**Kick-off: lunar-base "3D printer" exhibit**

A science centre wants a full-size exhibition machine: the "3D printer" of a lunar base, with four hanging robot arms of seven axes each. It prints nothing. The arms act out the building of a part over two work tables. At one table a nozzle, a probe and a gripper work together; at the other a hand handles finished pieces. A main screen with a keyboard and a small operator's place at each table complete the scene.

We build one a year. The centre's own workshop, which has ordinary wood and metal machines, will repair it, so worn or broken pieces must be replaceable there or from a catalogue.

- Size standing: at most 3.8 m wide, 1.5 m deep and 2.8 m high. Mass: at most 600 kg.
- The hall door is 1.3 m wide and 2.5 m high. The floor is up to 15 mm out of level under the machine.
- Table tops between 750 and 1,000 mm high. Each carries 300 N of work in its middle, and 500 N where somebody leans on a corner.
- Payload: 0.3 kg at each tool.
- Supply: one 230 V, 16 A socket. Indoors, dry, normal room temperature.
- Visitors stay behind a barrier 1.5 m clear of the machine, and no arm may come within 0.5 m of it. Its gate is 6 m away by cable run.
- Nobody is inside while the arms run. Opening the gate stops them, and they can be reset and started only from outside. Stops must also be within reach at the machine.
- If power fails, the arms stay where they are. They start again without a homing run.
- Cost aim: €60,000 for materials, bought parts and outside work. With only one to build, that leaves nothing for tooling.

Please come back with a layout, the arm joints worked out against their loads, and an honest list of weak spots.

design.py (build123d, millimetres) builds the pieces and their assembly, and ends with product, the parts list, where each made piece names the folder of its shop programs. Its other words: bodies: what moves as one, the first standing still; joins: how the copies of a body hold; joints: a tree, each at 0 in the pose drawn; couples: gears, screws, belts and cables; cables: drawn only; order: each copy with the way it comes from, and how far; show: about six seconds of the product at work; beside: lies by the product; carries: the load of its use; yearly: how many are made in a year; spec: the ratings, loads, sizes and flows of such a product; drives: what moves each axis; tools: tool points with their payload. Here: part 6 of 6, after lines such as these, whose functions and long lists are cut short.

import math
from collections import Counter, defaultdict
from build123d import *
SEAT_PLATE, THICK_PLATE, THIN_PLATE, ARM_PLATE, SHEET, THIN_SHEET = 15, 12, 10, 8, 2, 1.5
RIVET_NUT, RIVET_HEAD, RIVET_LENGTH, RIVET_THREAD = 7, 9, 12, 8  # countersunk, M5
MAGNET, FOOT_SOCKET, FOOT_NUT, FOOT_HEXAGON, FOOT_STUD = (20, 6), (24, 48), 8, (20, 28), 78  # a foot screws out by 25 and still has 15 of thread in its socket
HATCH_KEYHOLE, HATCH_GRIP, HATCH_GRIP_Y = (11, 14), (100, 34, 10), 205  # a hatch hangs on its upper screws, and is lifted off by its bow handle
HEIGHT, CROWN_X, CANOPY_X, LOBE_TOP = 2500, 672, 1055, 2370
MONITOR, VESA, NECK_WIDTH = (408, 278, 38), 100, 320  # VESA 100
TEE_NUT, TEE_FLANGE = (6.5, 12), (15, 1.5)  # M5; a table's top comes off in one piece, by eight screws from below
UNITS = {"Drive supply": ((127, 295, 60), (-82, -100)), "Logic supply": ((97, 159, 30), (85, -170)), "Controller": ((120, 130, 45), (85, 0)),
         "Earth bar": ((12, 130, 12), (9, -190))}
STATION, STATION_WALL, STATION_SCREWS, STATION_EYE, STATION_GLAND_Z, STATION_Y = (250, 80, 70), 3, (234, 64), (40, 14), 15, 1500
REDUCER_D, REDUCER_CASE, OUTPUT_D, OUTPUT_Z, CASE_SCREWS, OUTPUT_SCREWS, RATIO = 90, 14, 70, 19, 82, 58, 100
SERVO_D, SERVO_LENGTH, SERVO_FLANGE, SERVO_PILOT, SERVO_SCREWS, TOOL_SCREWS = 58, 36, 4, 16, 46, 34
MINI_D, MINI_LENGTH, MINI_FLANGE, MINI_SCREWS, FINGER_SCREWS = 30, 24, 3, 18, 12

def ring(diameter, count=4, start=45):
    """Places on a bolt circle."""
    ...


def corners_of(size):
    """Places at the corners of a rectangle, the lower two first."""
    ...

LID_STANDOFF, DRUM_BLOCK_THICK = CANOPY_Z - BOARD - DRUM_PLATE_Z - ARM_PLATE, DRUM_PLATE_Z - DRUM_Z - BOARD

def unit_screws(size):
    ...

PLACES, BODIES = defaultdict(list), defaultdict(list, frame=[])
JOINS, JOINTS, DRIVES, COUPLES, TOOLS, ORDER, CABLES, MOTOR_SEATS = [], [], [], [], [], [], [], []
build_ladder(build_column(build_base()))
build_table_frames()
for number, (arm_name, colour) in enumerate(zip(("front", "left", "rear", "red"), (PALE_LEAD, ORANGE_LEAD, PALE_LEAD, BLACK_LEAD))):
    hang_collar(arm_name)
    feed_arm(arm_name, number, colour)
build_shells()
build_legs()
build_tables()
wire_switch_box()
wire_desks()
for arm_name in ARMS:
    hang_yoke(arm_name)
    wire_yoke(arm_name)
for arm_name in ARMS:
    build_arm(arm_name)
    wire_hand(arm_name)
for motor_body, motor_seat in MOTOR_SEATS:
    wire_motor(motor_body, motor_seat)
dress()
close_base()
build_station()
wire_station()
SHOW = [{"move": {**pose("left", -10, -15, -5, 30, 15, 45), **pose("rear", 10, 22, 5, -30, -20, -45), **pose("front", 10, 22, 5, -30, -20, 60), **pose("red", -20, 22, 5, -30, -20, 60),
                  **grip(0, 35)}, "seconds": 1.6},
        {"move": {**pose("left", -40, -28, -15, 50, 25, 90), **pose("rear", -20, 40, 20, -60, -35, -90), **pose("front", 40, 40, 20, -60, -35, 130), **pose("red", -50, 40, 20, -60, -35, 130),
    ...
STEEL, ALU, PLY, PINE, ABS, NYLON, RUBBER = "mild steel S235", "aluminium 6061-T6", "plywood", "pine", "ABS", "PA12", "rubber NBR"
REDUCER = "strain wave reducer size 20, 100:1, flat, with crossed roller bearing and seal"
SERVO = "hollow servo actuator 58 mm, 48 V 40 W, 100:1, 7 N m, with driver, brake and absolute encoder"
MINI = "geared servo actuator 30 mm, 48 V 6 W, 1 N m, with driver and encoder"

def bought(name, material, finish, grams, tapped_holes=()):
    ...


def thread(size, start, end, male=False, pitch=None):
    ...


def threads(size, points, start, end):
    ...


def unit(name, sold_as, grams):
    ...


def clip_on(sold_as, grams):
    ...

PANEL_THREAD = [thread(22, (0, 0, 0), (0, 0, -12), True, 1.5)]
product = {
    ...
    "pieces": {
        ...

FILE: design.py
        "Case O-ring": {"bought": "ORING 68x1.5", "material": RUBBER},
        "Reducer case": bought(REDUCER, "steel", "steel", 240),
        "Reducer output": bought(REDUCER, "steel", "steel", 220, threads(5, ring(OUTPUT_SCREWS), OUTPUT_Z, OUTPUT_Z - 10)),
        "Wave generator": bought(REDUCER, "steel", "steel", 60),
        "Servo case": bought(SERVO, "aluminium", "black plastic", 220, threads(3, ring(SERVO_SCREWS), 0, 7)),
        "Servo output": bought(SERVO, "steel", "steel", 70, threads(4, ring(TOOL_SCREWS), 0, -8)),
        "Finger servo case": bought(MINI, "aluminium", "black plastic", 45, threads(3, ring(MINI_SCREWS, 2, 90), 0, 6)),
        "Finger servo output": bought(MINI, "aluminium", "black plastic", 8, threads(3, ring(FINGER_SCREWS, 2, 90), 0, -6.5)),
        "Monitor": bought("open-frame monitor 18 inch, 24 V 20 W, HDMI, VESA 100", "plastic", "#17171d plastic", 2800, threads(4, ring(VESA * math.sqrt(2)), 0, 8)),
        "Display": bought("display panel 10 inch with HDMI driver board, 24 V 5 W", "glass", "#17171d plastic", 260),
        "Keypad": bought("keypad, 4 keys, USB", "plastic", "#c8c8cc plastic", 30),
        "Keyboard": bought("panel keyboard, 70 keys, USB", "plastic", "#403e4a plastic", 280),
        "Drive supply": unit("Drive supply", "enclosed power supply 230 V to 48 V 52 A 2500 W, with fan, soft start and remote on", 3300),
        "Logic supply": unit("Logic supply", "enclosed power supply 230 V to 24 V 6.5 A 150 W", 480),
        "Controller": unit("Controller", "motion controller computer 24 V 30 W, 4 CAN, 3 HDMI and 4 USB ports, 4 inputs", 700),
        "Earth bar": bought("brass earth bar, 6 screw terminals, one conductor each", "brass", "brass", 130, threads(4, unit_screws(UNITS["Earth bar"][0]), 0, 8)),
        "Fan": bought("fan 80 x 25, 24 V 3.6 W, 100 m3/h", "plastic", "black plastic", 90),
        "Breaker": clip_on("circuit breaker with residual current trip 230 V 16 A 30 mA", 200),
        "Contactor": clip_on("contactor 48 V DC 50 A, coil 24 V, with mirror and auxiliary contacts", 750),
        "Safety relay": clip_on("dual-channel safety relay 24 V, with feedback input", 190),
        "Terminal block": clip_on("fused terminal block 48 V, 4 x 12 A, with earth terminal", 300),
        "Top-hat rail": bought("top-hat rail 35 x 7.5, IEC 60715, 280 long", "steel", "zinc steel", 95),
        "Mains inlet": bought("fused locking mains inlet 230 V 16 A, 22 mm", "plastic", "black plastic", 40, PANEL_THREAD),
        "Isolator": bought("rotary isolator switch 230 V 16 A, 22 mm", "plastic", "black plastic", 70, PANEL_THREAD),
        "Reset button": bought("key-operated push button 24 V, spring return, 22 mm", "plastic", "#2858b8 plastic", 60, PANEL_THREAD),
        "Stop button": bought("emergency stop button 24 V, two break contacts, 22 mm", "plastic", "#c0281e plastic", 60, PANEL_THREAD),
        "Gate socket": bought("socket for a barrier gate's switch, 4 poles, 24 V, 22 mm, with its plug", "plastic", "black plastic", 40, PANEL_THREAD),
        "Station socket": bought("locking socket, 8 poles, 24 V, 22 mm, with its plug", "plastic", "black plastic", 45, PANEL_THREAD),
        "Start button": bought("push button 24 V, 22 mm", "plastic", "#2c9848 plastic", 40, PANEL_THREAD),
        "Station case": bought("empty case for a four-way switch station, 250 x 80 x 70, with hanging eye", "plastic", "#e8c020 plastic", 240, threads(4, corners_of(STATION_SCREWS), STATION[2], STATION[2] - 12)),
        "Station lid": bought("lid for a switch station, 250 x 80, four 22 mm holes", "plastic", "#e8c020 plastic", 65),
        "Gland": {"bought": "GLAND M12"},
        "Gland nut": bought("lock nut for a cable gland M12 x 1.5", "plastic", "black plastic", 1, [thread(12, (0, 0, 0), (0, 0, 5), pitch=1.5)]),
        "Clinch nut": {"bought": "CLINCH M5"},
        "Fan nut": {"bought": "ISO4032 M4"},
        "Insert": {"bought": "INSERT M5x10"},
        "Washer M5": {"bought": "ISO7089 M5"},
        "Knob": bought("plastic knob 18 x 20", "plastic", "#b4b4b8 plastic", 3),
        "Swag clip": bought("cable clip for three 6 mm leads", "plastic", "#f07848 plastic", 5),
        "Loop clip": bought("cable clip for two 3 mm leads", "plastic", "white plastic", 2),
        "Lead tag": bought("clip-on tag for a 4 mm lead", "plastic", "#e0c050 plastic", 1),
        "Hatch grip": bought("bow handle 100 mm, M4", "aluminium", "aluminium", 32, threads(4, ring(HATCH_GRIP[0], 2, 0), 0, 10)),
        "Earth screw": {"bought": "ISO7380 M5x16"},
        "Earth nut": {"bought": "ISO4032 M5"},
        "Rail nut": {"bought": "ISO4032 M5"},
        "Panel nut": bought("panel nut M22 x 1.5", "plastic", "black plastic", 3, [thread(22, (0, 0, 0), (0, 0, 5), pitch=1.5)]),
        "Inline plug": bought("in-line keyed plug, 4 poles", "plastic", "#d8505a plastic", 20),
        "Line plug": bought("in-line latching plug, 6 poles, 48 V 8.5 A a pole", "plastic", "black plastic", 6),
        "Video plug": bought("in-line screened HDMI plug and socket, type A, 19 poles", "plastic", "black plastic", 20),
        "USB plug": bought("in-line screened USB plug and socket, type A, 4 poles", "plastic", "black plastic", 10),
        "Wrist fuse": bought("in-line fuse holder with a 5 x 20 fuse, 3.15 A, 125 V DC", "plastic", "black plastic", 6),
        "Toothed washer": bought("toothed lock washer DIN 6797 A 5.3", "steel", "zinc steel", 0.3),
        "Limiter M3x3": bought("headed compression limiter for M3, 5 x 3", "steel", "zinc steel", 0.4),
        "Limiter M3x20": bought("headed compression limiter for M3, 5 x 20", "steel", "zinc steel", 1.8),
        "Limiter M3x40": bought("headed compression limiter for M3, 5 x 40", "steel", "zinc steel", 3.4),
        "Limiter M4": bought("headed compression limiter for M4, 6 x 6", "steel", "zinc steel", 0.9),
        "Limiter M5": bought("headed compression limiter for M5, 8 x 14", "steel", "zinc steel", 4),
        "Limiter M6": bought("headed compression limiter for M6, 9 x 10", "steel", "zinc steel", 3),
        "Feeder grommet": bought("rubber cable grommet for a 20 mm hole in a 12 mm wall", "rubber", "black rubber", 2),
        "Cap grommet": bought("rubber cable grommet for an 18 mm hole", "rubber", "black rubber", 0.8),
        "Board grommet": bought("rubber cable grommet for a 14 mm hole, bore 7", "rubber", "black rubber", 0.6),
        "Lead grommet": bought("rubber cable grommet for a 6 mm hole", "rubber", "black rubber", 0.2),
        "Tray grommet": bought("rubber cable grommet for a 30 mm hole in 1.5 mm sheet", "rubber", "black rubber", 2),
        "Plate grommet": bought("rubber cable grommet for a 20 mm hole in 8 mm plate", "rubber", "black rubber", 2),
        "Rivet nut": bought("countersunk rivet nut M5, 7 x 12", "steel", "zinc steel", 1.8, [thread(5, (0, 0, RIVET_THREAD - RIVET_LENGTH), (0, 0, -RIVET_LENGTH))]),
        "Tee nut": bought("pronged tee nut M5 x 12", "steel", "zinc steel", 3, [thread(5, (0, 0, 0), (0, 0, -TEE_NUT[1]))]),
        "Foot nut": {"bought": "ISO4035 M16"},
        "Foot socket": bought("coupling nut DIN 6334 M16 x 48, plain", "steel", "blackened steel", 120, [thread(16, (0, 0, 0), (0, 0, FOOT_SOCKET[1]))]),
        "Magnet": {"bought": "MAGNET 20x6"},
        "Standoff": bought("hexagon standoff M5 x 48, male and female", "steel", "zinc steel", 30, [thread(5, (0, 0, 0), (0, 0, -ARM_PLATE), True), thread(5, (0, 0, LID_STANDOFF), (0, 0, LID_STANDOFF - 16))]),
        "Washer M12": {"bought": "ISO7089 M12"},
        "Frame earth screw": {"bought": "ISO7380 M5x10"},
        "Board spacer": bought("brass spacer for M3, 6 x 5", "brass", "brass", 0.8),
    },
    "bodies": BODIES,
    # The arms' screws go in with thread locker. Those that carry a load through nylon clamp steel sleeves, and take their full torque; the shells' take 0.4 N m.
    "joins": JOINS,
    # The ranges are each joint's own, and a pin stops each swivel 5 degrees beyond. The controller also keeps the links of an arm, the arms and the tables apart.
    # People stay behind the hall's barrier while the arms run. Whoever runs them stands outside too, at the gate station, which the gate's switch plugs into.
    "joints": JOINTS,
    "couples": COUPLES,
    # 0.5 N m (0.85 peak), less 0.015 for the two lip seals, x 100 x 0.68 gives 33 (56) N m. A shoulder holds 32 at most, and speeds up with 3 more; its brake holds 60.
    "drives": DRIVES,
    # The claw and the red hand grip. Nozzle and probe are dummies: the arms act the printing, and nothing is extruded.
    "tools": TOOLS,

    # 230 V 16 A, all inside the steel switch box: fused inlet, isolator, residual-current breaker, both supplies.
    #   The earth bar has one conductor in each terminal: inlet, the box's stud, the frame's screw, both supplies, and the 48 V rail's negative.
    # 48 V 52 A, in 10 mm2: drive supply, two contactors in series, terminal block, and from there one feeder to each arm, fused at 12 A, with that arm's CAN pair.
    #   With every motor at its rating an arm takes 4 x 100 + 4 x 6 + 3 x 40 + 18 = 562 W, 11.7 A, and all four 2206 W. The bridges step the voltage down:
    #   a motor's 5 A peak at its top speed takes 3.8 A from the bus, and the controller keeps an arm's sum under its fuse.
    #   A feeder is 4 x 0.75 mm2 (two cores a pole, on two contacts of each plug) and a twisted pair, 6 across its sleeve; in the arm the same cores run loose, so that they twist freely.
    #   They run from board to board: swivel, shoulder, upper and lower elbow, with a service loop at each hinge, and line plugs at the collar, in the yoke and on both idle plates.
    #   Each board drives its own motor and brake by five leads. Its encoder head reads the rotor's ring and the output's, so a joint knows its angle at power-on.
    #   Behind the forearm's 3.15 A fuse one cable, 2 x 0.34 mm2 and the pair, goes from servo to servo: in a white arm by the outside loop to the roll servo and back
    #   to both wrists, in the red arm by both wrists to the roll servo. The roll servo passes power and bus on to the finger servos, one after the other.
    #   Through the hollow shafts of both gripping hands' roll servos and of the red lower wrist these cores run loose, so that they twist freely.
    #   Each bus has 120 ohms at the controller, and in the spare socket of its last servo. On each board a TVS array lies between the sockets and the transceiver.
    # 24 V 6.5 A: logic supply, safety relay, contactor coils, controller, the box's fan, the monitor and both desks' displays, 80 W in all, each on a lead of its own.
    #   The controller has an HDMI lead to each of the three screens, and a USB lead to the keyboard and to each keypad.
    #   The fan draws 60 m3/h in at the hatch's slots and out under the roof, which carries the supplies' 250 W off at 13 K.
    # Five stop buttons (pod, both desks, switch box, gate station) and the gate's switch are chained on both channels of the safety relay.
    #   The station's lead has eight cores: two for each channel, through its stop button and the gate socket, two for its reset and two for its start.
    #   The relay drops both contactors and tells the controller; without 48 V all brakes close. To run, everybody leaves and the gate is shut. Then, from outside,
    #   the keyed reset closes the relay, if both mirror contacts have closed, and the start button tells the controller to begin. Nothing inside the barrier resets it.
    #   The second contactor's auxiliary contact turns the drive supply on, so the contacts close dead and the capacitors charge on its soft start.
    # A cable in a sleeve is drawn as one; its ties and lugs and the plugs on boards and servos are left out
    # The leads through a swivel's tube and a servo's shaft get their plugs after threading, in the open. All others are made up on the bench.
    "cables": CABLES,
    "order": ORDER,
    "show": SHOW,
    "carries": [*({"on": [f"Pad-{k}"], "newtons": 300} for k in (1, 2)), {"on": ["Corner pad-1"], "newtons": 500}],  # the work, and someone who leans on a table's corner
    "beside": ["Station case-1"],
    "spec": {"grams": 465000, "size": [3450, None, HEIGHT], "volts": 230, "watts": 2650},
}
